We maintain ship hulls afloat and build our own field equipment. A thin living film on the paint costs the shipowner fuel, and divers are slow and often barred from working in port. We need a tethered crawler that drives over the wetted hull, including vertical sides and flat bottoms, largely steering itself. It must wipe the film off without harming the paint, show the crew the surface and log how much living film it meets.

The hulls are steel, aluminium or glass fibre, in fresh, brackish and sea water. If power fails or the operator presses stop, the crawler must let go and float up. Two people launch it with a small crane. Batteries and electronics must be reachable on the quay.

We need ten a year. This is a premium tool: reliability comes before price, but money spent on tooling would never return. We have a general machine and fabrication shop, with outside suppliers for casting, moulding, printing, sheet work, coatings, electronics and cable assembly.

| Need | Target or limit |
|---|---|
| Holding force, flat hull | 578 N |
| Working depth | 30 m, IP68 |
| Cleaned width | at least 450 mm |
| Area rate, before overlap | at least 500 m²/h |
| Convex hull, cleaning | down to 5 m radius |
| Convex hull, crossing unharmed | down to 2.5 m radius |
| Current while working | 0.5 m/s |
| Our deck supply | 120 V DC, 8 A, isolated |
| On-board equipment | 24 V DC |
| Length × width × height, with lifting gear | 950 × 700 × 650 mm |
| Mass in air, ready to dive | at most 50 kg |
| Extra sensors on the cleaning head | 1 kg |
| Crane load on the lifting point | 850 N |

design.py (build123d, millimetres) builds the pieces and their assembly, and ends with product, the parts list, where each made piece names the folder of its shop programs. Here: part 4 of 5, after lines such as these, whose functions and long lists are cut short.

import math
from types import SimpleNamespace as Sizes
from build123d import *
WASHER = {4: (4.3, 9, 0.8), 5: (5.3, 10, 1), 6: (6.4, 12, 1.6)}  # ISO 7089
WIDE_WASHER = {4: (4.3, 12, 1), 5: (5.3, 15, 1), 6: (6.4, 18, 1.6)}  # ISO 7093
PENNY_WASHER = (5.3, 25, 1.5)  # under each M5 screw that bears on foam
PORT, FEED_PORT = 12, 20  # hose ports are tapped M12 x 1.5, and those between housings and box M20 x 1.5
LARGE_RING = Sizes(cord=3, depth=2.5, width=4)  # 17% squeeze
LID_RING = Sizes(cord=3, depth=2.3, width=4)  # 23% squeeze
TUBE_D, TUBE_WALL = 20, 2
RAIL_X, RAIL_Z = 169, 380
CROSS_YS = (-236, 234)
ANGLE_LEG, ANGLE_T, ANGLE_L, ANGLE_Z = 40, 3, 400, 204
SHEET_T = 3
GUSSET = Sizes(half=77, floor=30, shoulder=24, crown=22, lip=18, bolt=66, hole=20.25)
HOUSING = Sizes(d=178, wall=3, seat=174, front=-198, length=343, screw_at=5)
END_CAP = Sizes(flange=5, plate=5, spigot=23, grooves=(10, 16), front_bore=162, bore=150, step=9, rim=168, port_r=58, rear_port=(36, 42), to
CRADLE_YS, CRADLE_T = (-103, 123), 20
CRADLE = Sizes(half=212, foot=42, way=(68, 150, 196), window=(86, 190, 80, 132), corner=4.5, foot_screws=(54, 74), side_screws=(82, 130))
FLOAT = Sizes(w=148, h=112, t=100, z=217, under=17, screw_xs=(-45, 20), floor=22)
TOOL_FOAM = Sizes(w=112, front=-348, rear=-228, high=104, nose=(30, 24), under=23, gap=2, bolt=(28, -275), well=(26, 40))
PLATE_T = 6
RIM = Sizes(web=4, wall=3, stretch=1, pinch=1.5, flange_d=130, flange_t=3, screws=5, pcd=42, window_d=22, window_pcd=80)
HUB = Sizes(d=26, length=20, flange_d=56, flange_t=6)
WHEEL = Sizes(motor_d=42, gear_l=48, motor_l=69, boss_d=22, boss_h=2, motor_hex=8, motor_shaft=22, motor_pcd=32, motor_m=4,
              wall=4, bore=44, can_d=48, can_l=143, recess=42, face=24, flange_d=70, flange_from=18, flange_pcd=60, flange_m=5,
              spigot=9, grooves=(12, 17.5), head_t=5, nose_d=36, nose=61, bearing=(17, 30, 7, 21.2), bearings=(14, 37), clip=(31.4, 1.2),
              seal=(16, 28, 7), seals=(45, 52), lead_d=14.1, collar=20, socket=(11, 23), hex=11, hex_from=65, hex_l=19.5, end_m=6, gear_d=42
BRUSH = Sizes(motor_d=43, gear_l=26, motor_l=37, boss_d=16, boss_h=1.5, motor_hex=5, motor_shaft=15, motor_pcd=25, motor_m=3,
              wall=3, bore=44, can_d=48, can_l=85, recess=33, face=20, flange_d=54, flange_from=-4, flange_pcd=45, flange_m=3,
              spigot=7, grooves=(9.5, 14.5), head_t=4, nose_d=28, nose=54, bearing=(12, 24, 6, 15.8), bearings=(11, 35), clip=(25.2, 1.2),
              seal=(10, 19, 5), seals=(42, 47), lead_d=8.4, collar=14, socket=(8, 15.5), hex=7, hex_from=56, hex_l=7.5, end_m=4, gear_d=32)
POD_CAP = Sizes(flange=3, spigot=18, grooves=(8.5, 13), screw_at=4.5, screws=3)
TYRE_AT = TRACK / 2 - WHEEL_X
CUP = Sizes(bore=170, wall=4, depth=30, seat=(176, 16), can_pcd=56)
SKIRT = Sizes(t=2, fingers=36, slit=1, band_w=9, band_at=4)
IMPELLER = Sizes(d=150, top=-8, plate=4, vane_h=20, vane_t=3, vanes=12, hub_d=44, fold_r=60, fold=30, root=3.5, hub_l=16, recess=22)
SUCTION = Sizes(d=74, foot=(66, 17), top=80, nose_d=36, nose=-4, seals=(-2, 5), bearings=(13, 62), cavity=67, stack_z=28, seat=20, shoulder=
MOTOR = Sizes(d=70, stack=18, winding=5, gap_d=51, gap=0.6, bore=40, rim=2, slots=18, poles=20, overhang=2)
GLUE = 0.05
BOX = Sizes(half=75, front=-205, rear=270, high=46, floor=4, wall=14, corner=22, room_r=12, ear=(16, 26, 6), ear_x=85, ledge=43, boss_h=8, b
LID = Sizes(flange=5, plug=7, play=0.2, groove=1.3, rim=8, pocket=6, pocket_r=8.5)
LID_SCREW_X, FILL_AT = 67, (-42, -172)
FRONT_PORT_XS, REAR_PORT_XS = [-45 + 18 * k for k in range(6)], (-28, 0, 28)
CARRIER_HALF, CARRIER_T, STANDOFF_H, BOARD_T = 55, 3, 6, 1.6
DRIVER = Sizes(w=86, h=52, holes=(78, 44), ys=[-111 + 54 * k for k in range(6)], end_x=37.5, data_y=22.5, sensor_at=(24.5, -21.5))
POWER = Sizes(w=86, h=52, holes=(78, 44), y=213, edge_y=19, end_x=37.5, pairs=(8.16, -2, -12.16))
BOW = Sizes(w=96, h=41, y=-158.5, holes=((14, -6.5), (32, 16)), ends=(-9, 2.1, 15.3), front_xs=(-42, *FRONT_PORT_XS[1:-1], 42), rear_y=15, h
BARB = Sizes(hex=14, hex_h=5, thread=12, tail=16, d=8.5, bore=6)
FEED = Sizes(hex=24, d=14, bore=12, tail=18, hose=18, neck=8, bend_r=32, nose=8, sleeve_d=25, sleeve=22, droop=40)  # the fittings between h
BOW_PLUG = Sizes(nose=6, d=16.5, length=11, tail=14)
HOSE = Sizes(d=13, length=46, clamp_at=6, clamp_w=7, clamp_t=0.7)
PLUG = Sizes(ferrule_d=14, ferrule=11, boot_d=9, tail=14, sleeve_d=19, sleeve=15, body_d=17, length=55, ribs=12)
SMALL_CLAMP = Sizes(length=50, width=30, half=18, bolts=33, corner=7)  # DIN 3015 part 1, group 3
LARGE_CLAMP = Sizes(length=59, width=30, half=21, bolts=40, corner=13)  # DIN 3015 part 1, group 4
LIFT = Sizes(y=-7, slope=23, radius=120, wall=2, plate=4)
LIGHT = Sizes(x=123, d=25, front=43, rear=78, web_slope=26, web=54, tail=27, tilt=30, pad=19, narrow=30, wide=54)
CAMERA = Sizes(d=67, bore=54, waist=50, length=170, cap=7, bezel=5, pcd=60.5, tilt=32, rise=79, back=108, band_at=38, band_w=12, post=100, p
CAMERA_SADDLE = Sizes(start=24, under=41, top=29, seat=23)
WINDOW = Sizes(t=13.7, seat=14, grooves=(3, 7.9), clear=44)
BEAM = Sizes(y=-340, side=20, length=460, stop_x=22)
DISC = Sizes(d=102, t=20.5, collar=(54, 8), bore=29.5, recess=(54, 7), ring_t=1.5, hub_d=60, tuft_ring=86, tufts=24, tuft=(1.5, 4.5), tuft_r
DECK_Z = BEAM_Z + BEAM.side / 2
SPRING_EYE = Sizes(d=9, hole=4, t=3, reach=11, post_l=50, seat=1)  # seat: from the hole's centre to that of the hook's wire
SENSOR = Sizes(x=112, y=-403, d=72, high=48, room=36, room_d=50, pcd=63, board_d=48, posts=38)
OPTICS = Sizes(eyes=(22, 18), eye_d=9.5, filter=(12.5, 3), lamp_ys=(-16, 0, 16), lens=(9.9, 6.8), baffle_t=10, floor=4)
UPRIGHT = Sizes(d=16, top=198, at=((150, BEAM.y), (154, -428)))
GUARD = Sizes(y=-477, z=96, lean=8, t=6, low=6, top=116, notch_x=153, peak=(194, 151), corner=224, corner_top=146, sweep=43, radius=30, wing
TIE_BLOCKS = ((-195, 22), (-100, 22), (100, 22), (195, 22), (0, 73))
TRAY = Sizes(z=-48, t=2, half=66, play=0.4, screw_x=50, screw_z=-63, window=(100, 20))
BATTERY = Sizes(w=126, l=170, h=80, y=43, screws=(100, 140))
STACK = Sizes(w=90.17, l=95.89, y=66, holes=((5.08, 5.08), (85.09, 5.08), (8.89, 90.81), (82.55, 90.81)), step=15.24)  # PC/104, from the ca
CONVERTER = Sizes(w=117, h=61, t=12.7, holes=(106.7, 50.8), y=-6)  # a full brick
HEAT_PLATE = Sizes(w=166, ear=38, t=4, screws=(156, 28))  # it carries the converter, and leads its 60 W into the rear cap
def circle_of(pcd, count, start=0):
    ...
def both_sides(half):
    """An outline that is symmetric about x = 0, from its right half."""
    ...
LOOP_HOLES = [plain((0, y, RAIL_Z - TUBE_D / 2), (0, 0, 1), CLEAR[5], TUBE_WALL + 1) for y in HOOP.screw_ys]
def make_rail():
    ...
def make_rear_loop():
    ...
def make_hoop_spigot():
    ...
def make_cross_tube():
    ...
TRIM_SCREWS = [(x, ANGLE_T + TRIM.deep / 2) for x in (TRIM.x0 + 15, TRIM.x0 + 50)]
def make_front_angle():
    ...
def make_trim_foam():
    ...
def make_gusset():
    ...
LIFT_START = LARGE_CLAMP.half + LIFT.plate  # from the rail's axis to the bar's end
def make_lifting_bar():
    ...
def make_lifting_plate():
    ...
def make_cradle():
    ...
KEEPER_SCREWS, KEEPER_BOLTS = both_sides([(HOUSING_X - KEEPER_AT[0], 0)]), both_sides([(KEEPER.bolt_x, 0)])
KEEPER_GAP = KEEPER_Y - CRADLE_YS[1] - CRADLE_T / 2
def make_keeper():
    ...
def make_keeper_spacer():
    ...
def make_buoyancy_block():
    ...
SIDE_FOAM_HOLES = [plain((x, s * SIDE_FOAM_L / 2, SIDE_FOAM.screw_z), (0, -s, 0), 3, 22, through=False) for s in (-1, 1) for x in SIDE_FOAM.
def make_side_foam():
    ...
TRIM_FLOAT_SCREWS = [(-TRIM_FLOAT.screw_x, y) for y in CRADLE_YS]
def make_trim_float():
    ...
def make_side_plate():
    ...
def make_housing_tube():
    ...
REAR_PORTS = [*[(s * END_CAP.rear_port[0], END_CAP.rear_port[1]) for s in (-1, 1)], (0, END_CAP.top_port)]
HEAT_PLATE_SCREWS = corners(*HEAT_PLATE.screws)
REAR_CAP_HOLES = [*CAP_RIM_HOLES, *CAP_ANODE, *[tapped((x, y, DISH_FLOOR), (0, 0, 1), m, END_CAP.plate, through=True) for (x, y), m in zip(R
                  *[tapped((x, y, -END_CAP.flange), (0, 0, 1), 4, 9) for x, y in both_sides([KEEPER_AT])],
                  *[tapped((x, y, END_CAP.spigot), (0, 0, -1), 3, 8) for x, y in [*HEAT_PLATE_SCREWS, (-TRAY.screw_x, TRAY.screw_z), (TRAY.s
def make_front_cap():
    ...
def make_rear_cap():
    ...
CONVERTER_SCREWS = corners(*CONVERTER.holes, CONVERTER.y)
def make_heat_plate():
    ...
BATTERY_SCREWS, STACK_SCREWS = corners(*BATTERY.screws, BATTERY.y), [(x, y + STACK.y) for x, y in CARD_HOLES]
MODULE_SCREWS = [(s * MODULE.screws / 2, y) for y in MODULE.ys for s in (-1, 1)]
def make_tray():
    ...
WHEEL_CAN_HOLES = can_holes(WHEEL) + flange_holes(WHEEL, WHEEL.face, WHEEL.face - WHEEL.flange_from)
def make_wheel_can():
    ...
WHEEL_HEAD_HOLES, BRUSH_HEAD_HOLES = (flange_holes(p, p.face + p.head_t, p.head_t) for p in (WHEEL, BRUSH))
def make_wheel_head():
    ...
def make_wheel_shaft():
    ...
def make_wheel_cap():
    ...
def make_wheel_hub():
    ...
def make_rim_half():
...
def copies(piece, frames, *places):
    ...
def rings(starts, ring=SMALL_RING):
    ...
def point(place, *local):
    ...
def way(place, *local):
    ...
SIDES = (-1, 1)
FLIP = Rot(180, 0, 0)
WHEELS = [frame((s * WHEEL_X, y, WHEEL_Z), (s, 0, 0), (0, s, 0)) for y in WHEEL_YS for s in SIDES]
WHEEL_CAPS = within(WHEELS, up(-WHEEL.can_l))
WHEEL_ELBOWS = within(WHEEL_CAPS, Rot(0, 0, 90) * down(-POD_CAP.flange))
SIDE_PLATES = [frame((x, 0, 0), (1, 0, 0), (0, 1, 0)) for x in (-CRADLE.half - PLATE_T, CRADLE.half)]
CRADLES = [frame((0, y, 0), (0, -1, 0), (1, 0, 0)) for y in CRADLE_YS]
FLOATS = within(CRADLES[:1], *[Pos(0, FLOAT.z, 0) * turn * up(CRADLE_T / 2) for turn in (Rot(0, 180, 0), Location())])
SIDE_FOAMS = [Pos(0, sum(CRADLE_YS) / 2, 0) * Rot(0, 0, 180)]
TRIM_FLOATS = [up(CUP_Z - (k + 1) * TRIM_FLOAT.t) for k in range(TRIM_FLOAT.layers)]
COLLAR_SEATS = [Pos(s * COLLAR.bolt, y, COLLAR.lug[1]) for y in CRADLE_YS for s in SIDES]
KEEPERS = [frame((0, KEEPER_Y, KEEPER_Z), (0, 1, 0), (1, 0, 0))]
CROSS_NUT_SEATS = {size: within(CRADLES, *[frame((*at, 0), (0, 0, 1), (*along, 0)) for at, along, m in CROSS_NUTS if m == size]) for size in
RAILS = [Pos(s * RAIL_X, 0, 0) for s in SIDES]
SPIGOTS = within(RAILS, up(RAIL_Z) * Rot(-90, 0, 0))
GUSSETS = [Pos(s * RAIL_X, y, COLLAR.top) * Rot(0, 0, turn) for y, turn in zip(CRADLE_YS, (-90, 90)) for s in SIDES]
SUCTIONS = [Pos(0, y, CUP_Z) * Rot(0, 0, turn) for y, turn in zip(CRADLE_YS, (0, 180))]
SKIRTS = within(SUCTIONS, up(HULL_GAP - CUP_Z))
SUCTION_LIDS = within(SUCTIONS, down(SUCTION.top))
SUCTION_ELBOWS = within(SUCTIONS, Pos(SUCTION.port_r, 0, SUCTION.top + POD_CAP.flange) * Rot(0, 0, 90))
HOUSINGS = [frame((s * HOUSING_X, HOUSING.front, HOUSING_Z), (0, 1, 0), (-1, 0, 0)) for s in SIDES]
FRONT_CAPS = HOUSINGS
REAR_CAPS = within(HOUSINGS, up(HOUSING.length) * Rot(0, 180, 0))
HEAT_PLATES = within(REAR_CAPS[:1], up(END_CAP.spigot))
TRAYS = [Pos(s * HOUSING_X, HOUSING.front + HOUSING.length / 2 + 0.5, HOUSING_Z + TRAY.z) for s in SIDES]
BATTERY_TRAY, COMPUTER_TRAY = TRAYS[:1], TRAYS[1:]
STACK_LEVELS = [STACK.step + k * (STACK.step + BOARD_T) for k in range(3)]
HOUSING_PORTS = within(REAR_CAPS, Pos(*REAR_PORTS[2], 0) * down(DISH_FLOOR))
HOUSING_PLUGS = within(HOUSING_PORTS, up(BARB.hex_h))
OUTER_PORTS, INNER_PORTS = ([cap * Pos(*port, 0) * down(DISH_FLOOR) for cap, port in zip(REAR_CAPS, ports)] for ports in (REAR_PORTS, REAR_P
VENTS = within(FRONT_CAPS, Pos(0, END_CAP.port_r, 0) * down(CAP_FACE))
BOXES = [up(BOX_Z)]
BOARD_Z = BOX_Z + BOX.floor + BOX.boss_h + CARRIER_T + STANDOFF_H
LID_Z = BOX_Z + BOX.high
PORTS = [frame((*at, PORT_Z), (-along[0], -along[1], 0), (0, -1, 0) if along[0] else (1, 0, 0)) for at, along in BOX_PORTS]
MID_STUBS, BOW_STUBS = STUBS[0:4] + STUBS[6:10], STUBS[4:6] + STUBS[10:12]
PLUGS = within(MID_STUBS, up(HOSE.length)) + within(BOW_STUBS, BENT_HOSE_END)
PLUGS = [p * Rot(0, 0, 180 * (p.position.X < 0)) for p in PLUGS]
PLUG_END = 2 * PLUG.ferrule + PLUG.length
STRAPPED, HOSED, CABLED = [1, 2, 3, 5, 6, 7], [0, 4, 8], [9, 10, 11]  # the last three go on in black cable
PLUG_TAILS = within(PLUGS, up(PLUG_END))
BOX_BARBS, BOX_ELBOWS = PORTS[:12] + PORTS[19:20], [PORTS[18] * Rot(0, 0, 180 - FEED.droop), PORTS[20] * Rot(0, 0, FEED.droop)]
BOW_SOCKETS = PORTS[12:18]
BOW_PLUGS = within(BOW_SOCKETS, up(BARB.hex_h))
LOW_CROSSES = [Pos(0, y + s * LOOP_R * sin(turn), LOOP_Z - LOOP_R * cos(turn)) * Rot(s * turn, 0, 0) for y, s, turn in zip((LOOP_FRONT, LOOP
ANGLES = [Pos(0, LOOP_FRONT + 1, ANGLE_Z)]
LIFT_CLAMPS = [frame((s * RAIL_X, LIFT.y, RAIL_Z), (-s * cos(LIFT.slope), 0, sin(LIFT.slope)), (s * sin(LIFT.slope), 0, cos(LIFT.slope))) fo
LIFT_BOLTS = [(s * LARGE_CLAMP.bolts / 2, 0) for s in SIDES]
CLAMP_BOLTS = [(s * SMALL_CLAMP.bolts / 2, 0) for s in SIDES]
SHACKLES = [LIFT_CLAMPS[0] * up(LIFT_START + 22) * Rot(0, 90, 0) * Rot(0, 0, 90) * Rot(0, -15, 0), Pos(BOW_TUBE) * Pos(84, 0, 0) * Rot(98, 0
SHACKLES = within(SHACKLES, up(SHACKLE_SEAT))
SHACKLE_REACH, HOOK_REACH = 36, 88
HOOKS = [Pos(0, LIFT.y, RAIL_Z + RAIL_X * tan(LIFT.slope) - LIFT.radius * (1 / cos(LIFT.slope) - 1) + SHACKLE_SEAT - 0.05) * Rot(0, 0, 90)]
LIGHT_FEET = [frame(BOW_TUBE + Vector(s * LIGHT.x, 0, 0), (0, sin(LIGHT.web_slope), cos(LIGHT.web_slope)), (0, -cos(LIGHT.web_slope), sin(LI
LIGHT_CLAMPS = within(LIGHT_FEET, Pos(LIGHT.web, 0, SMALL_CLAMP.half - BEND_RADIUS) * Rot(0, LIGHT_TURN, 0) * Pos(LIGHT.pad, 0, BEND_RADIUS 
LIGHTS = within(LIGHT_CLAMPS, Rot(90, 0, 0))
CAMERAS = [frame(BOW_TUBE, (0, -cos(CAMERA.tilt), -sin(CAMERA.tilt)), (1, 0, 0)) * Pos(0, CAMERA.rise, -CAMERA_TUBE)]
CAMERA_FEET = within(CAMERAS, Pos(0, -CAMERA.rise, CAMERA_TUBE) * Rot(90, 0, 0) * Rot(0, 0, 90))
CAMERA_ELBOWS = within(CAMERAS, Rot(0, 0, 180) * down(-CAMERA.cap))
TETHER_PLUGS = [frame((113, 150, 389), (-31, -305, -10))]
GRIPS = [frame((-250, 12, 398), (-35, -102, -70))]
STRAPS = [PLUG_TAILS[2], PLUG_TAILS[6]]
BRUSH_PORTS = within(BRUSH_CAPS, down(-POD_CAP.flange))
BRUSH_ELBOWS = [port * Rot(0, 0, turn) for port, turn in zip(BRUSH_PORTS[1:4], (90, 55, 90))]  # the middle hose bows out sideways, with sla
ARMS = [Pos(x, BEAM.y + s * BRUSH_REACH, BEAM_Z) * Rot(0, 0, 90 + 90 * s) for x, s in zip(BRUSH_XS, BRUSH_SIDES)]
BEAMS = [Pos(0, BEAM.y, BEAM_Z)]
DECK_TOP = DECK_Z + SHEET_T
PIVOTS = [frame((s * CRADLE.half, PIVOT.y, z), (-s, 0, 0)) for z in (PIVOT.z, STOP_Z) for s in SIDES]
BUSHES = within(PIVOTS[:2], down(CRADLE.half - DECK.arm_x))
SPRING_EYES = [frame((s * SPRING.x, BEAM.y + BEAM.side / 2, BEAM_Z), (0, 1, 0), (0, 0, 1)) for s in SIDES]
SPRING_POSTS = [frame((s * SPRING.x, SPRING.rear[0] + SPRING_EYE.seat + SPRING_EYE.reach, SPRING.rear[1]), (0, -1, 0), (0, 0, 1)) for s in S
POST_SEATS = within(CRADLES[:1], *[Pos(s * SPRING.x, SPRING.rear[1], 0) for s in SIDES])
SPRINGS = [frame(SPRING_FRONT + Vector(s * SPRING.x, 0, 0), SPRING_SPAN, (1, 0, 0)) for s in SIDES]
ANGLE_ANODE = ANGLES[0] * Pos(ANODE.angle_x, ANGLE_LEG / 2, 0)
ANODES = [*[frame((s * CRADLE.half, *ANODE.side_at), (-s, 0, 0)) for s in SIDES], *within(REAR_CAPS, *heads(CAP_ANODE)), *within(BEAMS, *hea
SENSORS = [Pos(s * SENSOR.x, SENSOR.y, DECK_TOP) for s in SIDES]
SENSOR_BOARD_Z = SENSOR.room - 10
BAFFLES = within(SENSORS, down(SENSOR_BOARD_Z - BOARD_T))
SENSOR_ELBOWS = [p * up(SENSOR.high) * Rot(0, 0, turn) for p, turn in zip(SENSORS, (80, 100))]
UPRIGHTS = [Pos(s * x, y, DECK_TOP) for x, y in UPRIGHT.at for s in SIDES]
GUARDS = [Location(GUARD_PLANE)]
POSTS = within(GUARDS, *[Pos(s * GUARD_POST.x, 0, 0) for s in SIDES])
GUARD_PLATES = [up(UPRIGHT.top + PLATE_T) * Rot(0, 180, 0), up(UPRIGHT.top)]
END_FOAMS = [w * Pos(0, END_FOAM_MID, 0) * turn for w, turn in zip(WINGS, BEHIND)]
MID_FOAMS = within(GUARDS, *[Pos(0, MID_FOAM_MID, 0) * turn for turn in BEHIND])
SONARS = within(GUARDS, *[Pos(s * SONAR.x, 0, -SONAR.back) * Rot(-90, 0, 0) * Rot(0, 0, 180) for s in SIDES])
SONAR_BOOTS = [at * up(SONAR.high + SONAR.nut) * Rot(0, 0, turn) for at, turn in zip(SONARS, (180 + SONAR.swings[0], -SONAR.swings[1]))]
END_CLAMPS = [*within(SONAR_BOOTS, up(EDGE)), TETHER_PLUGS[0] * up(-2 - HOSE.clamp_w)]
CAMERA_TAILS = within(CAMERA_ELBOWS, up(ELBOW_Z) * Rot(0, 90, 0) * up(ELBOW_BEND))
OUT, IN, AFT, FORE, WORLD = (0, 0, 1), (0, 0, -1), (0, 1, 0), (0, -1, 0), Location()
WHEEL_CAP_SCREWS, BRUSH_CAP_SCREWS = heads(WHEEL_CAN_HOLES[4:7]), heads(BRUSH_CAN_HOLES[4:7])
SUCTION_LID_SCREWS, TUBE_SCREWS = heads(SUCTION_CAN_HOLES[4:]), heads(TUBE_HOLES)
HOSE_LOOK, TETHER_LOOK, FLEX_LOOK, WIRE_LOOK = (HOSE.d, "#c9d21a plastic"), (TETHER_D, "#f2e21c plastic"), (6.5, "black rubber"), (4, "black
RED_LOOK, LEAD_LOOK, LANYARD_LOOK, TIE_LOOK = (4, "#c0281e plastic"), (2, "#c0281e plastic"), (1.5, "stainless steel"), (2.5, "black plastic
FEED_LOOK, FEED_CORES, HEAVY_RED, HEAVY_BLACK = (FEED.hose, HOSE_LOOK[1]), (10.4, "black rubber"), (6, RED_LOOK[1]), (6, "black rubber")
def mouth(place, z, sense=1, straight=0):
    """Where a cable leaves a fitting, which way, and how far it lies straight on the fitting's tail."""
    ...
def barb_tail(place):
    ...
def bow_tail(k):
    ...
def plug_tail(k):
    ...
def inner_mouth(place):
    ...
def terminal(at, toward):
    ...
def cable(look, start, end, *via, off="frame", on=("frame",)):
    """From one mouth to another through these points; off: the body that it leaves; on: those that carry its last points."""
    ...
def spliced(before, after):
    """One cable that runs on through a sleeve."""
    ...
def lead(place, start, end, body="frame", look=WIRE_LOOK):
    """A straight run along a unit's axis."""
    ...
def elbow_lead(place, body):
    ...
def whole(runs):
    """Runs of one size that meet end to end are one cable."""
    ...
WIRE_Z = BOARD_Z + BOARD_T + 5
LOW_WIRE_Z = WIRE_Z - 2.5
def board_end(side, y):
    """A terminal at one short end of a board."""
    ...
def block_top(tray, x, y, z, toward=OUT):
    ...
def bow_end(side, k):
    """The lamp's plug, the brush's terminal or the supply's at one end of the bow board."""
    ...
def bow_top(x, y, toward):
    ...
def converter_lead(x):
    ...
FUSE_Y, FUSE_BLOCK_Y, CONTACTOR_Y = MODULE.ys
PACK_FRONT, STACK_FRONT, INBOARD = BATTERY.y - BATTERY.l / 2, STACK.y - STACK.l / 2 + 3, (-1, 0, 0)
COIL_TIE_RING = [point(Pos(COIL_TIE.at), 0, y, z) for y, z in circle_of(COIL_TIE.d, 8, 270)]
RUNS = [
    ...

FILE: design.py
    cable(HOSE_LOOK, bow_tail(5), mouth(SONAR_BOOTS[1] * BOOT_END, 0), (54, -277, 328), (59, -317, 301), (39, -357, 264), (19, -406, 229), (46, -444, 223),
          (99, -446, 235), (140, -435, 250), on=("tool", "tool")),
    # the camera, with its spare length in a coil
    cable(HOSE_LOOK, mouth(CAMERA_TAILS[0], ELBOW_REACH - ELBOW_BEND), bow_tail(0), (-67, -278, 367), (-123, -257, 353), (-153, -257, 324), (-158, -270, 286), (-134, -282, 255),
          (-93, -283, 250), (-60, -272, 274), (-54, -254, 313), (-79, -238, 344), (-122, -234, 351), (-158, -242, 327), (-166, -257, 286), (-138, -269, 251), (-93, -269, 248),
          (-59, -257, 274), (-53, -238, 313), (-78, -223, 347), (-123, -216, 354), (-160, -223, 326), (-161, -241, 284), (-128, -266, 260), (-83, -286, 275), (-52, -273, 319)),
    # lights
    cable(FLEX_LOOK, plug_tail(9), mouth(LIGHTS[0], -LIGHT.rear - 27, -1), (-239, -205, 327), (-226, -250, 301), (-190, -281, 287), (-158, -284, 295), (-132, -281, 327),
          (-124, -299, 344)),
    cable(FLEX_LOOK, plug_tail(11), mouth(LIGHTS[1], -LIGHT.rear - 27, -1), (240, -209, 324), (203, -252, 294), (153, -290, 265), (108, -304, 266), (89, -278, 307),
          (114, -287, 343)),
    # battery, computer and tether
    cable(FEED_LOOK, mouth(HOUSING_PLUGS[0], FEED.sleeve, 1, FEED.tail), mouth(BOX_ELBOWS[0] * FEED_BEND_END, 0, 1, FEED.tail), (-140, 278, 275)),
    cable(FEED_LOOK, mouth(HOUSING_PLUGS[1], FEED.sleeve, 1, FEED.tail), mouth(BOX_ELBOWS[1] * FEED_BEND_END, 0, 1, FEED.tail), (140, 278, 275)),
    cable(HOSE_LOOK, mouth(TETHER_PLUGS[0], -14, -1), barb_tail(PORTS[19]), (114, 206, 376), (105, 240, 330), (88, 263, 275), (53, 301, 249), (17, 336, 277), (3, 327, 320),
          off="tether connector"),
    spliced(cable(TETHER_LOOK, mouth(TETHER_PLUGS[0], TETHER_PLUG_L + SPIRAL_L), mouth(GRIPS[0], 0, -1), (62, -237, 361), (26, -248, 349), (-37, -240, 356), (-82, -223, 369),
                  (-129, -199, 395), (-174, -140, 408), (-190, -72, 417), (-189, 2, 445), (-222, 30, 429), off="tether connector"),
            cable(TETHER_LOOK, mouth(GRIPS[0], GRIP_L), terminal((-694, -43, 5), (0.5, -0.87, 0)), (-294, -112, 294), (-296, -105, 233), (-305, -111, 160), (-303, -150, 80),
                  (-306, -215, 22), (-311, -280, 7), (-345, -324, 6), (-400, -336, 6), (-453, -325, 6), (-525, -287, 5), (-598, -212, 5), (-658, -112, 7))),
    # from the ports to the drivers
    cable(WIRE_LOOK, inner_mouth(PORTS[2]), terminal((-DRIVER.w / 2, DRIVER.ys[1], WIRE_Z), (-1, 0.3, 0)), (-53.5, -27, 337.5), (-50, -51.5, 341)),
    cable(WIRE_LOOK, inner_mouth(PORTS[8]), board_end(1, DRIVER.ys[0]), (46.5, -32.5, 338), (51.5, -66, 338.5), (57.5, -101.5, 341)),
    cable(WIRE_LOOK, inner_mouth(PORTS[0]), board_end(-1, DRIVER.ys[5]), (-48.5, 58.5, 338), (-51, 111.5, 337), (-57.5, 149.5, 340.5)),
    cable(WIRE_LOOK, inner_mouth(PORTS[6]), board_end(1, DRIVER.ys[4]), (49.5, 59.5, 337), (56.5, 95, 340.5)),
    cable(WIRE_LOOK, inner_mouth(PORTS[1]), board_end(-1, DRIVER.ys[3] - 5), (-52, 9.5, 338), (-54.5, 39, 341)),
    cable(WIRE_LOOK, inner_mouth(PORTS[7]), terminal((DRIVER.w / 2, DRIVER.ys[2], WIRE_Z), (1, 0.4, 0)), (53.5, 1.5, 338.5)),
    # from the fuses to the drivers, along the side walls; a wheel's pair goes on from the rear driver to the front one
    cable(RED_LOOK, board_end(-1, POWER.y + POWER.pairs[2]), board_end(-1, DRIVER.ys[4] + 5), (-57.5, 191, 345.5), (-50, 155.5, 348.5), (-57.5, 121, 341.5)),
    cable(RED_LOOK, board_end(-1, DRIVER.ys[4] - 5), board_end(-1, DRIVER.ys[0]), (-57.5, 90.5, 342.5), (-52.5, 58.5, 346), (-57.5, -23.5, 350), (-56.5, -76.5, 347), (-57, -103, 343)),
    cable(RED_LOOK, board_end(-1, POWER.y + POWER.pairs[1]), board_end(-1, DRIVER.ys[2]), (-56.5, 203.5, 341.5), (-58, 179.5, 342), (-58, 99, 350.5), (-56.5, 31.5, 345), (-57, 5, 342.5)),
    cable(RED_LOOK, board_end(1, POWER.y + POWER.pairs[2]), board_end(1, DRIVER.ys[5] + 5), (56, 192.5, 342), (56, 172.5, 342)),
    cable(RED_LOOK, board_end(1, DRIVER.ys[5] - 5), board_end(1, DRIVER.ys[1]), (57, 144.5, 342), (47.5, 99.5, 346.5), (54, 32.5, 347), (52.5, -18, 349.5), (57, -48.5, 345)),
    cable(RED_LOOK, board_end(1, POWER.y + POWER.pairs[1]), board_end(1, DRIVER.ys[3]), (56.5, 202.5, 343.5), (50.5, 159, 351.5), (49.5, 99.5, 350.5), (57, 60, 343.5)),
    # to the bow board: the brushes' supplies, then sensor rail and video in one lead
    cable(RED_LOOK, board_end(-1, POWER.y + POWER.pairs[0]), bow_end(-1, 2), (-57, 213, 346.5), (-47.5, 161, 351.5), (-48, 50, 353.5), (-48, -50, 353), (-51, -118, 349)),
    cable(RED_LOOK, board_end(1, POWER.y + POWER.pairs[0]), bow_end(1, 2), (58, 211, 345), (48.5, 177.5, 352.5), (43.5, 50.5, 347), (45, -49.5, 349), (54, -116, 349)),
    cable(WIRE_LOOK, terminal((22, POWER.y - DRIVER.data_y, WIRE_Z + 4), (0.4, -0.7, 0.6)), bow_top(*BOW.rail_at, (0.2, 0.7, 0.7)), (29, 167, 354), (46, 105, 356), (43.5, -49.5, 355.5), (35, -103.5, 356),
          (6.5, -135, 354.5)),
    # from the ports to the bow board: the outer brushes, the fluorometers, the lights, and all that comes in at the front
    cable(WIRE_LOOK, inner_mouth(PORTS[3]), bow_end(-1, 1), (-45.5, -57.5, 333), (-49.5, -95.5, 333.5), (-58, -135.5, 342)),
    cable(WIRE_LOOK, inner_mouth(PORTS[9]), bow_end(1, 1), (46.5, -57, 334), (50, -86.5, 332.5), (57.5, -135.5, 342.5)),
    *[cable(WIRE_LOOK, inner_mouth(at), bow_top(s * BOW.head_x, BOW.rear_y, (s, 1, 0.2)), (s * 43, -134.5, 341.5)) for at, s in zip(PORTS[4:12:6], SIDES)],
    *[cable(WIRE_LOOK, inner_mouth(at), bow_end(s, 0)) for at, s in zip(PORTS[5:12:6], SIDES)],
    *[cable(WIRE_LOOK, inner_mouth(at), terminal((x, BOW.y - BOW.h / 2, LOW_WIRE_Z), ((port - x) / 8, -1, -0.2))) for at, port, x in zip(BOW_SOCKETS, FRONT_PORT_XS, BOW.front_xs)],
    # inside the battery's housing: main current, the fuse block's taps, the isolator's two poles, then the converter's input, plus and minus
    cable(HEAVY_RED, block_top(BATTERY_TRAY, 20, PACK_FRONT + 24, BATTERY.h), block_top(BATTERY_TRAY, 20, FUSE_Y, 30), (-145.5, -67.5, 298.5), (-143.5, -101, 280)),
    cable(HEAVY_RED, block_top(BATTERY_TRAY, -14, FUSE_Y, 30), block_top(BATTERY_TRAY, -12, CONTACTOR_Y, 50), (-180, -88, 252), (-179, -119, 268)),
    cable(HEAVY_RED, block_top(BATTERY_TRAY, 12, CONTACTOR_Y, 50), inner_mouth(HOUSING_PORTS[0] * Pos(5, 0, 0)), (-155, -117, 284), (-160, -20, 296), (-161, 80, 294)),
    cable(HEAVY_BLACK, block_top(BATTERY_TRAY, -5, BATTERY.y, BATTERY.h), inner_mouth(HOUSING_PORTS[0] * Pos(-5, 0, 0)), (-170.5, 39.5, 299)),
    cable(HEAVY_RED, block_top(BATTERY_TRAY, 0, PACK_FRONT, 50, FORE), block_top(BATTERY_TRAY, 0, FUSE_BLOCK_Y, 24), (-166, -102, 232)),
    cable(WIRE_LOOK, inner_mouth(INNER_PORTS[0]), block_top(BATTERY_TRAY, 24, FUSE_BLOCK_Y, 24), (-130, 60, 281), (-130, -62, 278), (-139, -107, 248)),
    cable(LEAD_LOOK, mouth(OUTER_PORTS[0] * Pos(-3, 0, 0), -16, -1), block_top(BATTERY_TRAY, -24, FUSE_BLOCK_Y, 24), (-203, 60, 280), (-198, -62, 276), (-191, -107, 246)),
    cable(LEAD_LOOK, mouth(OUTER_PORTS[0], -16, -1), block_top(BATTERY_TRAY, -8, CONTACTOR_Y - 12, 50), (-198, 60, 284), (-190, -85, 286), (-178, -153, 266)),
    cable(LEAD_LOOK, mouth(OUTER_PORTS[0] * Pos(3, 0, 0), -16, -1), inner_mouth(HOUSING_PORTS[0] * Pos(-3, -6, 0)), (-192.5, 95.5, 286.5), (-177, 97, 299.5)),
    cable(WIRE_LOOK, inner_mouth(HOUSING_PORTS[0] * Pos(3, -6, 0)), converter_lead(52), (-148, 94, 301), (-120, 103, 290)),
    cable(HEAVY_RED, converter_lead(20), block_top(BATTERY_TRAY, 12, FUSE_BLOCK_Y, 24), (-145, 90.5, 291), (-137.5, -50.5, 289.5), (-151.5, -103.5, 257.5)),
    cable(HEAVY_BLACK, converter_lead(-20), block_top(BATTERY_TRAY, -17, BATTERY.y, BATTERY.h), (-182.5, 95.5, 288.5), (-182, 35, 296)),
    # inside the computer's housing
    cable(WIRE_LOOK, inner_mouth(HOUSING_PORTS[1]), block_top(COMPUTER_TRAY, -STACK.w / 2, STACK.y, STACK_LEVELS[0] + 4, INBOARD), (150, 80, 285), (112, 52, 255), (103.5, 42, 222)),
    cable(LEAD_LOOK, block_top(COMPUTER_TRAY, 0, FUSE_Y, 26), block_top(COMPUTER_TRAY, 0, STACK_FRONT, STACK_LEVELS[1] + 7, FORE), (166, -45, 234)),
    cable(LEAD_LOOK, block_top(COMPUTER_TRAY, 0, CONTACTOR_Y, 18), block_top(COMPUTER_TRAY, 16, STACK_FRONT, STACK_LEVELS[1] + 7, FORE), (170, -125, 230), (180, -45, 232)),
    cable(LEAD_LOOK, inner_mouth(INNER_PORTS[1]), block_top(COMPUTER_TRAY, -STACK.w / 2, STACK.y + 30, STACK_LEVELS[1] + 3, INBOARD), (120, 90, 268), (107.5, 72, 238)),
    # the lanyard of the cable grip
    cable(LANYARD_LOOK, terminal(point(SHACKLES[0], 0, 0, SHACKLE_REACH), (-1, 0.6, 0)), terminal(point(GRIPS[0], 6, 0, 0), (1, 0.3, 0.9)), (-190, 40, 432)),
    cable(LANYARD_LOOK, terminal(point(SHACKLES[0], 0, 0, SHACKLE_REACH), (-1, 0.3, 0)), terminal(point(GRIPS[0], -3, 5.2, 0), (1, 0.3, 0.9)), (-190, 22, 436)),
    cable(LANYARD_LOOK, terminal(point(SHACKLES[0], 0, 0, SHACKLE_REACH), (-1, 0, 0)), terminal(point(GRIPS[0], -3, -5.2, 0), (1, 0.3, 0.9)), (-190, 2, 418)),
    *[lead(GRIPS[0], start, end, look=(d, "#e0303a plastic")) for d, start, end in ((13, 0, GRIP_L), (16, 26, GRIP_L - 18), (18.5, 32, GRIP_L - 24))],
    lead(GRIPS[0], GRIP_L - 16, GRIP_L + 2, look=(14, "black rubber")),  # the tape round its end
    # the tie round the three turns of the camera's coil
    cable(TIE_LOOK, terminal(COIL_TIE_RING[0], AFT), terminal(COIL_TIE_RING[0], FORE), *COIL_TIE_RING[1:]),
    # inside the drives, heads and junction box
    *[lead(at, -BARB.thread, WHEEL.gear_l + WHEEL.motor_l - WHEEL.can_l - POD_CAP.flange) for at in WHEEL_ELBOWS],
    *[lead(at, -BARB.thread, BRUSH.gear_l + BRUSH.motor_l - BRUSH.can_l - POD_CAP.flange, f"brush drive {k + 1}") for k, at in enumerate(BRUSH_PORTS)],
    *[cable(WIRE_LOOK, inner_mouth(port), mouth(at * Pos(MOTOR.gap_d / 2 + 2, 0, 0), SUCTION.stack_z + MOTOR.stack + MOTOR.winding)) for at, port in zip(SUCTIONS, SUCTION_ELBOWS)],
    *[cable(LEAD_LOOK, terminal(point(at, -SUCTION.reader_r, 10, SUCTION.ring_z + 2), way(at, 0, 1, 0)), inner_mouth(port * Pos(0, 3.2, 0)),
            *[point(at, *p) for p in ((-8, 22, SUCTION.ring_z), (12, 17, SUCTION.ring_z - 2), (19.8, 1, SUCTION.ring_z + 7))]) for at, port in zip(SUCTIONS, SUCTION_ELBOWS)],
    *[lead(at, -BARB.thread, SENSOR.room - 5 - SENSOR.high, "tool") for at in SENSOR_ELBOWS],
    lead(CAMERA_ELBOWS[0], -BARB.thread, -CAMERA.cap - POD_CAP.spigot - CAMERA.post), lead(CAMERA_TAILS[0], 0, ELBOW_REACH - ELBOW_BEND),
    *[lead(at, -BARB.thread, POWER.y + POWER.h / 2 - BOX.rear, look=look) for at, look in zip(PORTS[18:], (FEED_CORES, WIRE_LOOK, WIRE_LOOK))],
    # through barbs, elbows and short hoses
    *[lead(at, -BARB.thread, BARB.hex_h, body) for at, body in ((PORTS[19], "frame"), (BRUSH_PORTS[0], "brush drive 1"), (BRUSH_PORTS[4], "brush drive 5"))],
    *[elbow_lead(at, body) for places, body in ((WHEEL_ELBOWS + SUCTION_ELBOWS + CAMERA_ELBOWS, "frame"), (SENSOR_ELBOWS, "tool"), *[([at], f"brush drive {k + 2}") for k, at in enumerate(BRUSH_ELBOWS)])
      for at in places],
    *[cable(look, mouth(at, -BARB.thread, 1, BARB.thread + FEED.neck), mouth(at * FEED_BEND_END, 0, -1)) for at, look in zip(BOX_ELBOWS, (FEED_CORES, WIRE_LOOK))],
    *[cable(WIRE_LOOK, mouth(stub, -BARB.hex_h - BARB.thread, 1, BARB.thread + BARB.hex_h + BARB.tail), mouth(plug, PLUG.ferrule, -1, PLUG.ferrule + PLUG.tail)) for stub, plug in zip(MID_STUBS + BOW_STUBS, PLUGS)],
    *[cable(WIRE_LOOK, mouth(PLUG_TAILS[k], -PLUG.ferrule, 1, PLUG.ferrule + PLUG.tail), mouth(PLUG_TAILS[k] * STRAPPED_END, 0, -1)) for k in STRAPPED],
    *[lead(PLUG_TAILS[k], -PLUG.ferrule, PLUG.tail * (k in HOSED)) for k in range(len(PLUGS)) if k not in STRAPPED],
    # the serial pair, in keyed leads from board to board and on to the bow board
    cable(LEAD_LOOK, terminal((0, DRIVER.ys[0] - DRIVER.data_y, WIRE_Z + 3), (0, -1, 0.5)), bow_top(0, BOW.rear_y, (0, 1, 0.5))),
    *[cable(LEAD_LOOK, terminal((0, y + DRIVER.data_y, WIRE_Z + 3), (0, 1, 0.5)), terminal((0, to - DRIVER.data_y, WIRE_Z + 3), (0, -1, 0.5))) for y, to in zip(DRIVER.ys, [*DRIVER.ys[1:], POWER.y])],
]
CORES = [{**hose, "d": WIRE_LOOK[0], "finish": WIRE_LOOK[1]} for hose in RUNS if (hose["d"], hose["finish"]) in (HOSE_LOOK, FLEX_LOOK)]  # the wires inside each hose and sheath
CORES += [{**hose, "d": d, "finish": finish} for hose, (d, finish) in zip([run for run in RUNS if run["d"] == FEED.hose], (FEED_CORES, WIRE_LOOK))]
CABLES = whole(RUNS + CORES)

if __name__ == "__main__":
    w, b, s = WHEEL, BRUSH, SUCTION
    wheel_inner, wheel_outer, wheel_seal, small_screw = make_inner_ring(w), make_outer_ring(w), make_shaft_seal(w), make_button_screw(3, 10)
    barb, elbow, plug, hose, shoulder_screw = make_hose_barb(), make_hose_elbow(), make_port_plug(), make_hose(HOSE.length), make_shoulder_screw()
    nut, washer, wide_washer, tube_clamp = make_lock_nut(6), make_ring(*WASHER[6]), make_ring(*WIDE_WASHER[6]), make_clamp_half(SMALL_CLAMP, TUBE_D)
    port_nut, windows = make_port_nut(), within(SENSORS, up(WINDOW.seat - WINDOW.t)) + within(CAMERAS, up(CAMERA.length - WINDOW.seat))
    halves, clamp_h, lift_h = (Location(), Rot(0, 180, 0)), SMALL_CLAMP.half, LARGE_CLAMP.half
    under_tray, bristle_z, plate_top = down(-TRAY.t), DISC.t + DISC.ring_t, UPRIGHT.top + PLATE_T
    plate_screws, gusset_bolts = both_sides([POST_AT, *UPRIGHT.at]), [(0, -GUSSET.bolt), (0, GUSSET.bolt)]
    module_z, long_foam_screw = POD_CAP.spigot + CAMERA.post, make_foam_screw(38)
    collar_washer, penny_washer, pod_screw = make_ring(*WIDE_WASHER[5]), make_ring(*PENNY_WASHER), make_button_screw(3, 8)
    foam_plate_z, foam_seat = DECK_Z - BEAM.side - SHEET_T, DECK_TOP + TOOL_FOAM.high - TOOL_FOAM.well[1]

    assembly = Compound(children=[
        # chassis
        *copies(make_cradle(), CRADLES),  # Cradle
        *copies(make_cross_nut(5), CROSS_NUT_SEATS[5]),  # Cross nut
        *copies(make_cross_nut(6), CROSS_NUT_SEATS[6]),  # Gusset cross nut
        *copies(collar_washer, COLLAR_SEATS),  # Collar washer
        *copies(make_spring_stack(), COLLAR_SEATS, up(WIDE_WASHER[5][2])),  # Collar spring
        *copies(make_cap_screw(5, 70), COLLAR_SEATS, up(WIDE_WASHER[5][2] + COLLAR_SPRING_H)),  # Collar screw
        *copies(make_keeper(), KEEPERS),  # Keeper
        *copies(make_keeper_spacer(), KEEPERS, *spots(KEEPER_BOLTS, FLIP)),  # Keeper spacer
        *copies(make_cap_screw(4, 14), KEEPERS, *spots(KEEPER_SCREWS, up(PLATE_T))),  # Keeper screw
        *copies(make_cap_screw(5, 55), KEEPERS, *spots(KEEPER_BOLTS, up(PLATE_T))),  # Keeper bolt
        *copies(collar_washer, KEEPERS, *spots(KEEPER_BOLTS, down(-KEEPER_GAP - CRADLE_T))),  # Keeper washer
        *copies(make_lock_nut(5), KEEPERS, *spots(KEEPER_BOLTS, down(-KEEPER_GAP - CRADLE_T - WIDE_WASHER[5][2]))),  # Keeper nut
        *copies(make_buoyancy_block(), FLOATS),  # Buoyancy block
        *copies(long_foam_screw, FLOATS, *[Pos(x, 0, FLOAT.floor) for x in FLOAT.screw_xs]),  # Buoyancy block screw
        *copies(make_side_foam(), SIDE_FOAMS),  # Side foam
        *copies(long_foam_screw, SIDE_FOAMS, *heads(SIDE_FOAM_HOLES, CRADLE_T)),  # Side foam screw
        *copies(make_trim_float(), TRIM_FLOATS),  # Trim float
        *copies(penny_washer, TRIM_FLOATS[-1:], *spots(TRIM_FLOAT_SCREWS, FLIP)),  # Trim float washer
        *copies(make_button_screw(5, 50), TRIM_FLOATS[-1:], *spots(TRIM_FLOAT_SCREWS, down(-PENNY_WASHER[2]))),  # Trim float screw
        *copies(make_anode(), ANODES),  # Anode
        ANGLE_ANODE * up(ANGLE_T) * make_small_nut(),  # Anode nut-1
        *copies(make_side_plate(), SIDE_PLATES),  # Side plate
        *copies(make_cap_screw(5, 25), [frame((k * (CRADLE.half + PLATE_T), y, z), (k, 0, 0)) for k in SIDES for y in CRADLE_YS for z in CRADLE.side_screws]),  # Side plate screw
        # cage
        *copies(make_rail(), RAILS),  # Rail
        *copies(make_hoop_spigot(), SPIGOTS),  # Hoop spigot
        *copies(make_rear_loop(), RAILS),  # Rear loop
        *copies(make_button_screw(5, 16), RAILS, *heads(LOOP_HOLES)),  # Hoop screw
        *copies(make_cross_tube(), [Pos(0, y, RAIL_Z) for y in CROSS_YS] + LOW_CROSSES),  # Cross tube
        *copies(make_gusset(), GUSSETS),  # Gusset
        *copies(washer, GUSSETS, *spots(gusset_bolts, up(SHEET_T))),  # Gusset washer
        *copies(make_cap_screw(6, 30), GUSSETS, *spots(gusset_bolts, up(SHEET_T + WASHER[6][2]))),  # Gusset screw
        *copies(make_front_angle(), ANGLES),  # Front angle
        *copies(make_trim_foam(), ANGLES),  # Trim foam
        *copies(make_foam_screw(16), ANGLES, *spots(TRIM_SCREWS, FLIP)),  # Trim screw
        *copies(make_cable_tie(), [Pos(x, CROSS_YS[0], RAIL_Z) * Rot(0, 90, 0) * Rot(0, 0, 60) for x in (-155, -106)]),  # Cable tie
        # lifting bar
        Pos(0, LIFT.y, RAIL_Z) * make_lifting_bar(),  # Lifting bar-1
        *copies(make_lifting_plate(), LIFT_CLAMPS, up(lift_h)),  # Lifting plate
        *copies(make_clamp_half(LARGE_CLAMP, TUBE_D), LIFT_CLAMPS, *halves),  # Lifting clamp
        *copies(make_cap_screw(6, 60), LIFT_CLAMPS, *spots(LIFT_BOLTS, up(LIFT_START))),  # Lifting screw
        *copies(washer, LIFT_CLAMPS, *spots(LIFT_BOLTS, down(-lift_h))),  # Lifting washer
        *copies(nut, LIFT_CLAMPS, *spots(LIFT_BOLTS, down(-lift_h - WASHER[6][2]))),  # Lifting nut
        *copies(make_shackle_bow(SHACKLE_REACH), SHACKLES),  # Shackle
        *copies(make_shackle_bow(HOOK_REACH), HOOKS),  # Lifting hook
        *copies(make_shackle_pin(), [p * Pos(SHACKLE_HALF, 0, z) * Rot(0, 90, 0) for p, z in zip(SHACKLES + HOOKS, (SHACKLE_REACH, SHACKLE_REACH, HOOK_REACH))]),  # Shackle pin
        *copies(make_tow_block(), SHACKLES[1:], up(SHACKLE_REACH)),  # Tow block
        # wheel drives
        *copies(make_wheel_can(), WHEELS),  # Wheel can
        *copies(make_gearhead(w), WHEELS),  # Wheel gearhead
        *copies(make_gear_motor(w), WHEELS),  # Wheel motor
        *copies(make_gearhead_shaft(w), WHEELS),  # Wheel gearhead shaft
        *copies(make_cap_screw(4, 10), WHEELS, *heads(WHEEL_CAN_HOLES[:4])),  # Wheel motor screw
        *copies(make_wheel_head(), WHEELS),  # Wheel head
        *copies(make_o_ring(w.recess), WHEELS, *rings(w.grooves)),  # Wheel head O-ring
        *copies(wheel_seal, WHEELS, down(w.seals[1]), up(w.seals[1])),  # Wheel seal
        *copies(make_wheel_shaft(), WHEELS),  # Wheel shaft
        *copies(wheel_inner, WHEELS, *map(up, w.bearings)),  # Wheel bearing inner ring
        *copies(wheel_outer, WHEELS, *map(up, w.bearings)),  # Wheel bearing outer ring
        *copies(make_circlip(w), WHEELS, down(w.bearings[0])),  # Wheel circlip
        *copies(make_cap_screw(5, 20), WHEELS, *heads(WHEEL_HEAD_HOLES)),  # Wheel flange screw
        *copies(make_wheel_cap(), WHEEL_CAPS),  # Wheel cap
        *copies(make_o_ring(w.bore), WHEEL_CAPS, *rings(POD_CAP.grooves)),  # Wheel cap O-ring

        *copies(pod_screw, WHEELS, *WHEEL_CAP_SCREWS),  # Wheel cap screw
        *copies(elbow, WHEEL_ELBOWS),  # Wheel elbow
        # wheels
        *copies(make_wheel_hub(), WHEELS, up(w.hex_from)),  # Wheel hub
        *copies(make_rim_half(), WHEELS, up(TYRE_AT) * halves[1], up(TYRE_AT)),  # Rim half
        *copies(make_tyre(), WHEELS, up(TYRE_AT)),  # Tyre
        *copies(make_button_screw(5, 14), WHEELS, *spots(circle_of(RIM.pcd, RIM.screws, 90), up(TYRE_AT + RIM.web))),  # Rim screw
        *copies(wide_washer, WHEELS, up(w.hex_from + HUB.length)),  # Wheel washer
        *copies(make_cap_screw(6, 12), WHEELS, up(w.hex_from + HUB.length + WIDE_WASHER[6][2])),  # Wheel screw
        # suction units
        *copies(make_suction_can(), SUCTIONS),  # Suction can
        *copies(wheel_seal, SUCTIONS, down(s.seals[1]), up(s.seals[1])),  # Suction seal
        *copies(make_stator(), SUCTIONS, up(s.stack_z)),  # Suction stator
        *copies(make_winding(), SUCTIONS, down(s.stack_z), up(s.stack_z + MOTOR.stack)),  # Suction winding
        *copies(make_suction_shaft(), SUCTIONS),  # Suction shaft
        *copies(make_rotor_hub(), SUCTIONS),  # Rotor hub
        *copies(make_rotor(), SUCTIONS, up(s.stack_z - MOTOR.overhang)),  # Suction rotor
        *copies(make_ring(s.seat - 1 + GLUE, s.ring_d, 4), SUCTIONS, up(s.ring_z + 1)),  # Encoder ring
        *copies(wheel_inner, SUCTIONS, *map(up, s.bearings)),  # Suction bearing inner ring
        *copies(wheel_outer, SUCTIONS, *map(up, s.bearings)),  # Suction bearing outer ring
        *copies(make_suction_lid(), SUCTION_LIDS),  # Suction lid
        *copies(make_o_ring(MOTOR.d), SUCTION_LIDS, *rings(POD_CAP.grooves)),  # Suction lid O-ring
        *copies(make_encoder_reader(), SUCTIONS, up(s.bearings[1])),  # Encoder reader
        *copies(make_button_screw(3, 12), SUCTIONS, *spots(READER_SCREWS, down(s.bearings[1] - 5))),  # Encoder screw
        *copies(pod_screw, SUCTIONS, *SUCTION_LID_SCREWS),  # Suction lid screw
        *copies(elbow, SUCTION_ELBOWS),  # Suction elbow
        *copies(make_suction_cup(), SUCTIONS),  # Suction cup
        *copies(make_skirt(), SKIRTS),  # Skirt
        *copies(make_skirt_band(), SKIRTS, up(SKIRT_FREE + SKIRT.band_at)),  # Skirt band
        *copies(make_button_screw(4, 12), SUCTIONS, *heads(SUCTION_CAN_HOLES[:4], CUP.wall)),  # Suction can screw
        *copies(make_button_screw(5, 25), SUCTIONS, *spots([h["at"] for h in CUP_HOLES[4:]], down(-CUP.wall))),  # Cup screw
        *copies(make_impeller(), SUCTIONS, down(IMPELLER.top)),  # Impeller
        *copies(wide_washer, SUCTIONS, down(IMPELLER.top - IMPELLER.hub_l)),  # Impeller washer
        *copies(make_cap_screw(6, 12), SUCTIONS, down(IMPELLER.top - IMPELLER.hub_l - WIDE_WASHER[6][2])),  # Impeller screw
        # pressure housings: battery on the left, computer on the right
        *copies(make_housing_tube(), HOUSINGS),  # Housing tube
        *copies(make_front_cap(), FRONT_CAPS),  # Front cap
        *copies(make_rear_cap(), REAR_CAPS),  # Rear cap
        *copies(make_o_ring(HOUSING.seat, LARGE_RING), FRONT_CAPS, *rings(END_CAP.grooves, LARGE_RING)),  # Front cap O-ring
        *copies(make_o_ring(HOUSING.seat, LARGE_RING), REAR_CAPS, *rings(END_CAP.grooves, LARGE_RING)),  # Rear cap O-ring
        *copies(make_button_screw(4, 8), HOUSINGS, *TUBE_SCREWS),  # Housing screw
        *copies(plug, VENTS),  # Relief valve
        *copies(port_nut, VENTS, down(-END_CAP.plate)),  # Relief valve nut
        *copies(make_bulkhead_socket(FEED_PORT, FEED.hex, FEED.nose), HOUSING_PORTS),  # Housing barb
        *copies(make_plain_nut(FEED_PORT, 26, 6), HOUSING_PORTS, down(-END_CAP.plate)),  # Bulkhead nut
        *copies(make_hose_plug(FEED_PORT, FEED.nose, FEED.sleeve_d, FEED.sleeve, FEED.d, FEED.bore, FEED.tail), HOUSING_PLUGS),  # Housing plug
        OUTER_PORTS[0] * make_isolator(),  # Isolator-1
        OUTER_PORTS[1] * plug,  # Test plug-1
        INNER_PORTS[0] * make_port_unit(16, 32),  # Charge socket-1
        INNER_PORTS[1] * make_port_unit(16, 14),  # Depth sensor-1
        *copies(port_nut, REAR_CAPS, *spots(REAR_PORTS[:2], up(END_CAP.spigot))),  # Rear port nut
        *copies(make_heat_plate(), HEAT_PLATES),  # Heat plate
        *copies(small_screw, HEAT_PLATES, *spots(HEAT_PLATE_SCREWS, up(HEAT_PLATE.t))),  # Heat plate screw
        *copies(make_converter(), HEAT_PLATES, Pos(0, CONVERTER.y, HEAT_PLATE.t)),  # Converter
        *copies(make_button_screw(3, 16), HEAT_PLATES, *spots(CONVERTER_SCREWS, up(HEAT_PLATE.t + CONVERTER.t))),  # Converter screw
        *copies(make_tray(), TRAYS, up(-TRAY.t) * Rot(0, 0, 90)),  # Tray
        *copies(make_cap_screw(3, 8), REAR_CAPS, *heads(REAR_CAP_HOLES[-2:], TRAY.t)),  # Tray screw
        *copies(make_battery(), BATTERY_TRAY, Pos(0, BATTERY.y, 0)),  # Battery
        *copies(make_button_screw(4, 8), BATTERY_TRAY, *spots(BATTERY_SCREWS, under_tray)),  # Battery screw
        *copies(make_module(60, 28, 30), BATTERY_TRAY, Pos(0, FUSE_Y, 0)),  # Main fuse
        *copies(make_module(60, 24, 24), BATTERY_TRAY, Pos(0, FUSE_BLOCK_Y, 0)),  # Fuse block
        *copies(make_module(44, 44, 50), BATTERY_TRAY, Pos(0, CONTACTOR_Y, 0)),  # Contactor
        *copies(make_module(58, 58, 26), COMPUTER_TRAY, Pos(0, FUSE_Y, 0)),  # Gyro
        *copies(make_module(36, 30, 18), COMPUTER_TRAY, Pos(0, CONTACTOR_Y, 0)),  # Attitude sensor
        *copies(make_button_screw(4, 8), within(BATTERY_TRAY, *spots(MODULE_SCREWS, under_tray)) + within(COMPUTER_TRAY, *spots(MODULE_SCREWS[:2] + MODULE_SCREWS[4:], under_tray))),  # Module screw
        *copies(make_standoff(STACK.step), within(COMPUTER_TRAY, *map(up, STACK_LEVELS)), *spots(STACK_SCREWS, FLIP)),  # Stack standoff
        *copies(make_button_screw(3, 6), COMPUTER_TRAY, *spots(STACK_SCREWS, under_tray)),  # Stack screw
        *copies(make_stack_card(18), COMPUTER_TRAY, Pos(0, STACK.y, STACK_LEVELS[0])),  # Support card
        *copies(make_stack_card(24), COMPUTER_TRAY, Pos(0, STACK.y, STACK_LEVELS[1])),  # Gate array card
        *copies(make_stack_card(40), COMPUTER_TRAY, Pos(0, STACK.y, STACK_LEVELS[2])),  # Processor card
        *copies(make_plain_nut(), COMPUTER_TRAY, *spots(STACK_SCREWS, up(STACK_LEVELS[2] + BOARD_T))),  # Stack nut
        # junction box
        *copies(make_junction_box(), BOXES),  # Junction box
        *copies(make_cap_screw(5, 25), BOXES, *spots(EARS, up(BOX.ear[2]))),  # Box screw
        *copies(make_compensator(), BOXES, *heads(COMPENSATOR_PORT)),  # Compensator
        *copies(make_board_carrier(), BOXES, up(BOX.floor + BOX.boss_h)),  # Board carrier
        *copies(small_screw, BOXES, *spots(BOSSES, up(BOX.floor + BOX.boss_h + CARRIER_T))),  # Carrier screw
        *copies(make_standoff(STANDOFF_H), spots(BOARD_SCREWS, up(BOARD_Z - STANDOFF_H))),  # Board standoff
        *copies(make_driver_board(), [Pos(0, y, BOARD_Z) * Rot(0, 0, 180 * (k % 2)) for k, y in enumerate(DRIVER.ys)]),  # Driver board
        Pos(0, POWER.y, BOARD_Z) * make_power_board(),  # Power board-1
        Pos(0, BOW.y, BOARD_Z) * make_bow_board(),  # Bow board-1
        *copies(make_button_screw(3, 6), spots(BOARD_SCREWS, up(BOARD_Z + BOARD_T))),  # Board screw
        up(LID_Z - LID.groove - LID_RING.width / 2) * make_lid_ring(),  # Lid O-ring-1
        up(LID_Z) * make_box_lid(),  # Box lid-1
        *copies(make_ring(*WASHER[4]), spots(LID_SCREWS, up(LID_Z + LID.flange))),  # Lid washer
        *copies(make_cap_screw(4, 14), spots(LID_SCREWS, up(LID_Z + LID.flange + WASHER[4][2]))),  # Lid screw
        Pos(*FILL_AT, LID_Z + LID.flange) * plug,  # Bleed valve-1
        *copies(barb, BOX_BARBS),  # Box barb
        *copies(make_swept_elbow(), BOX_ELBOWS),  # Box elbow
        *copies(make_bulkhead_socket(PORT, BARB.hex, BOW_PLUG.nose), BOW_SOCKETS),  # Bow socket
        *copies(make_hose_plug(PORT, BOW_PLUG.nose, BOW_PLUG.d, BOW_PLUG.length, BARB.d, BARB.bore, BOW_PLUG.tail), BOW_PLUGS),  # Bow plug
        *copies(hose, MID_STUBS),  # Stub hose
        *copies(make_bent_hose(), BOW_STUBS),  # Bent stub hose
        *copies(make_ear_clamp(), PLUGS, up(-HOSE.clamp_at - HOSE.clamp_w)),  # Box side clamp
        *copies(make_ferrule(), within(PLUGS[:CABLED[0]], Location(), down(PLUG_END)) + PLUGS[CABLED[0]:]),  # Connector ferrule
        *copies(make_connector_boot(), PLUGS[CABLED[0]:], down(PLUG_END)),  # Connector boot
        *copies(make_connector_body(), PLUGS, up(PLUG.ferrule)),  # Connector body
        *copies(make_strapped_hose(), [PLUG_TAILS[k] for k in STRAPPED]),  # Strapped hose
        *copies(make_hose(PLUG.tail), [PLUG_TAILS[k] for k in HOSED]),  # Outer hose
        *copies(make_ear_clamp(), [PLUG_TAILS[k] for k in STRAPPED + HOSED], up(HOSE.clamp_at)),  # Outer clamp
        *copies(make_strap(), STRAPS),  # Strap
        *copies(make_tether_connector(), TETHER_PLUGS),  # Tether connector
        *copies(make_ear_clamp(), END_CLAMPS + within(CAMERA_TAILS, up(2) * Rot(0, 0, 180))),  # End clamp
        # camera and lights
        *copies(make_camera_saddle(), CAMERAS),  # Camera saddle
        *copies(tube_clamp, CAMERA_FEET),  # Camera clamp
        *copies(make_cap_screw(6, 50), CAMERA_FEET, *spots(CLAMP_BOLTS, down(-CAMERA_SADDLE.seat))),  # Camera clamp screw
        *copies(nut, CAMERA_FEET, *spots(CLAMP_BOLTS, up(clamp_h))),  # Camera clamp nut
        *copies(make_camera_body(), CAMERAS),  # Camera body
        *copies(make_camera_cap(), CAMERAS),  # Camera cap
        *copies(make_o_ring(CAMERA.bore), CAMERAS, *rings(POD_CAP.grooves)),  # Camera cap O-ring
        *copies(make_cap_screw(3, 16), CAMERAS, *spots(CAMERA_SCREWS, down(-CAMERA.cap))),  # Camera cap screw
        *copies(elbow, CAMERA_ELBOWS),  # Camera elbow
        *copies(make_hose(ELBOW_REACH - ELBOW_BEND), CAMERA_TAILS),  # Camera hose
        *copies(make_camera_stud(), CAMERAS, *heads(CAMERA_STUDS)),  # Camera stud
        *copies(make_standoff(CAMERA.post), CAMERAS, *spots(CAMERA_POSTS, up(POD_CAP.spigot))),  # Camera standoff
        *copies(make_camera_module(), CAMERAS, up(module_z)),  # Camera module
        *copies(make_button_screw(3, 6), CAMERAS, *spots(CAMERA_POSTS, up(module_z + BOARD_T))),  # Camera module screw
        *copies(make_camera_bezel(), CAMERAS, up(CAMERA.length)),  # Camera bezel
        *copies(make_cap_screw(3, 12), CAMERAS, *spots(CAMERA_SCREWS, up(CAMERA.length + CAMERA.bezel))),  # Bezel screw
        *copies(make_camera_band(), CAMERAS, up(CAMERA.band_at - CAMERA.band_w / 2)),  # Camera band
        *copies(make_window(), windows),  # Window
        *copies(make_o_ring(CAMERA.bore), windows, *rings(WINDOW.grooves)),  # Window O-ring
        *copies(tube_clamp, LIGHT_FEET, *halves),  # Bracket clamp
        *copies(make_light_bracket(), LIGHT_FEET, up(clamp_h)),  # Light bracket
        *copies(make_cap_screw(6, 50), LIGHT_FEET, *spots(CLAMP_BOLTS, up(clamp_h + SHEET_T))),  # Bracket screw
        *copies(nut, LIGHT_FEET, *spots(CLAMP_BOLTS, down(-clamp_h))),  # Bracket nut
        *copies(make_clamp_half(SMALL_CLAMP, LIGHT.d), LIGHT_CLAMPS, *halves),  # Light clamp
        *copies(make_light(), LIGHTS),  # Light
        *copies(make_light_plate(), LIGHT_CLAMPS, up(clamp_h)),  # Light plate
        *copies(make_button_screw(6, 50), LIGHT_CLAMPS, *spots(CLAMP_BOLTS, up(clamp_h + SHEET_T))),  # Light screw
        *copies(nut, LIGHT_CLAMPS, *spots(CLAMP_BOLTS, down(-clamp_h - SHEET_T))),  # Light nut
        # tool frame, fluorometer heads and guard
        *copies(make_tool_beam(), BEAMS),  # Tool beam
        up(DECK_Z) * make_tool_deck(),  # Tool deck-1
        *copies(make_cap_screw(5, 12), spots(DECK_SCREWS, up(DECK_TOP))),  # Deck screw
        *copies(make_pivot_bush(), BUSHES),  # Pivot bush
        *copies(shoulder_screw, PIVOTS),  # Pivot screw
        up(foam_plate_z) * make_foam_plate(),  # Foam plate-1
        *copies(make_button_screw(5, 12), spots(FOAM_PLATE_SCREWS, down(foam_plate_z))),  # Foam plate screw
        *copies(make_tool_foam(), [up(DECK_TOP)]),  # Tool foam
        *copies(penny_washer, spots(TOOL_FOAM_BOLTS, up(foam_seat))),  # Tool foam washer
        *copies(make_cap_screw(5, 100), spots(TOOL_FOAM_BOLTS, up(foam_seat + PENNY_WASHER[2]))),  # Tool foam screw
        *copies(make_lock_nut(5), spots(TOOL_FOAM_BOLTS, down(foam_plate_z))),  # Tool foam nut
        *copies(make_eye_screw(6, 8), SPRING_EYES),  # Spring eye
        *copies(make_eye_screw(5, SPRING_EYE.post_l), SPRING_POSTS),  # Spring post
        *copies(make_plain_nut(5, 8, 4.7), POST_SEATS, up(CRADLE_T / 2)),  # Spring post nut
        *copies(make_ring(*WASHER[5]), POST_SEATS, down(-CRADLE_T / 2)),  # Spring post washer
        *copies(make_lock_nut(5), POST_SEATS, down(-CRADLE_T / 2 - WASHER[5][2])),  # Spring post lock nut
        *copies(make_tool_spring(), SPRINGS),  # Tool spring
        *copies(make_fluorometer_case(), SENSORS),  # Fluorometer case
        *copies(make_button_screw(4, 12), SENSORS, *spots(SENSOR_SCREWS, down(-SHEET_T))),  # Fluorometer screw
        *copies(make_standoff(SENSOR.room - SENSOR_BOARD_Z), SENSORS, *spots(SENSOR_POSTS, down(SENSOR.room))),  # Fluorometer standoff
        *copies(make_fluorometer_board(), SENSORS, down(SENSOR_BOARD_Z)),  # Fluorometer board
        *copies(make_fluorometer_baffle(), BAFFLES),  # Fluorometer baffle
        *copies(make_filter(), BAFFLES, *spots(EYES, down(OPTICS.baffle_t))),  # Fluorometer filter
        *copies(make_lens(), BAFFLES, *[Pos(x, y, 0) for x, y in LAMPS]),  # Fluorometer lens
        *copies(small_screw, BAFFLES, *spots(SENSOR_POSTS, up(OPTICS.floor))),  # Fluorometer board screw
        *copies(elbow, SENSOR_ELBOWS),  # Fluorometer elbow
        *copies(make_upright(), UPRIGHTS),  # Upright
        *copies(make_cap_screw(6, 35), UPRIGHTS[:2], down(-SHEET_T - BEAM.side)),  # Beam screw
        *copies(make_cap_screw(6, 16), UPRIGHTS[2:], down(-SHEET_T)),  # Upright screw
        *copies(make_guard_plate(), GUARD_PLATES),  # Guard plate
        *copies(washer, spots(plate_screws, up(plate_top))),  # Guard plate washer
        *copies(make_button_screw(6, 20), spots(plate_screws, up(plate_top + WASHER[6][2]))),  # Guard plate screw
        *copies(make_guard_post(), POSTS),  # Guard post
        *copies(make_guard(), GUARDS),  # Guard
        *copies(make_ring(*WASHER[5]), POSTS, *heads(POST_HOLES[1:], GUARD.t)),  # Guard washer
        *copies(make_cap_screw(5, 16), POSTS, *heads(POST_HOLES[1:], GUARD.t + WASHER[5][2])),  # Guard screw
        *copies(make_end_foam(), END_FOAMS),  # End foam
        *copies(make_foam_screw(22), END_FOAMS, *heads(END_FOAM_HOLES, GUARD.t)),  # End foam screw
        *copies(make_middle_foam(), MID_FOAMS),  # Middle foam
        *copies(make_foam_screw(22), MID_FOAMS, *heads(MID_FOAM_HOLES, GUARD.t)),  # Middle foam screw
        *copies(make_sonar(), SONARS),  # Sonar
        *copies(make_sonar_nut(), SONARS),  # Sonar nut
        *copies(make_sonar_boot(), SONAR_BOOTS),  # Sonar boot
        *copies(make_button_screw(4, 12), SONARS, *heads(sonar_screws(), GUARD.t)),  # Sonar screw
        *copies(make_tie_block(), GUARDS, *spots(TIE_BLOCKS, up(GUARD.t))),  # Tie block
        *copies(make_button_screw(4, 16), GUARDS, *spots(TIE_BLOCKS, up(GUARD.t + 3))),  # Tie block screw
        *copies(make_small_nut(), GUARDS, *spots(TIE_BLOCKS, FLIP)),  # Tie block nut
        # brush arms and drives
        *copies(make_brush_arm(), ARMS),  # Brush arm
        *copies(shoulder_screw, ARMS, Pos(0, YOKE_BACK, 0) * Rot(90, 0, 0)),  # Roll screw
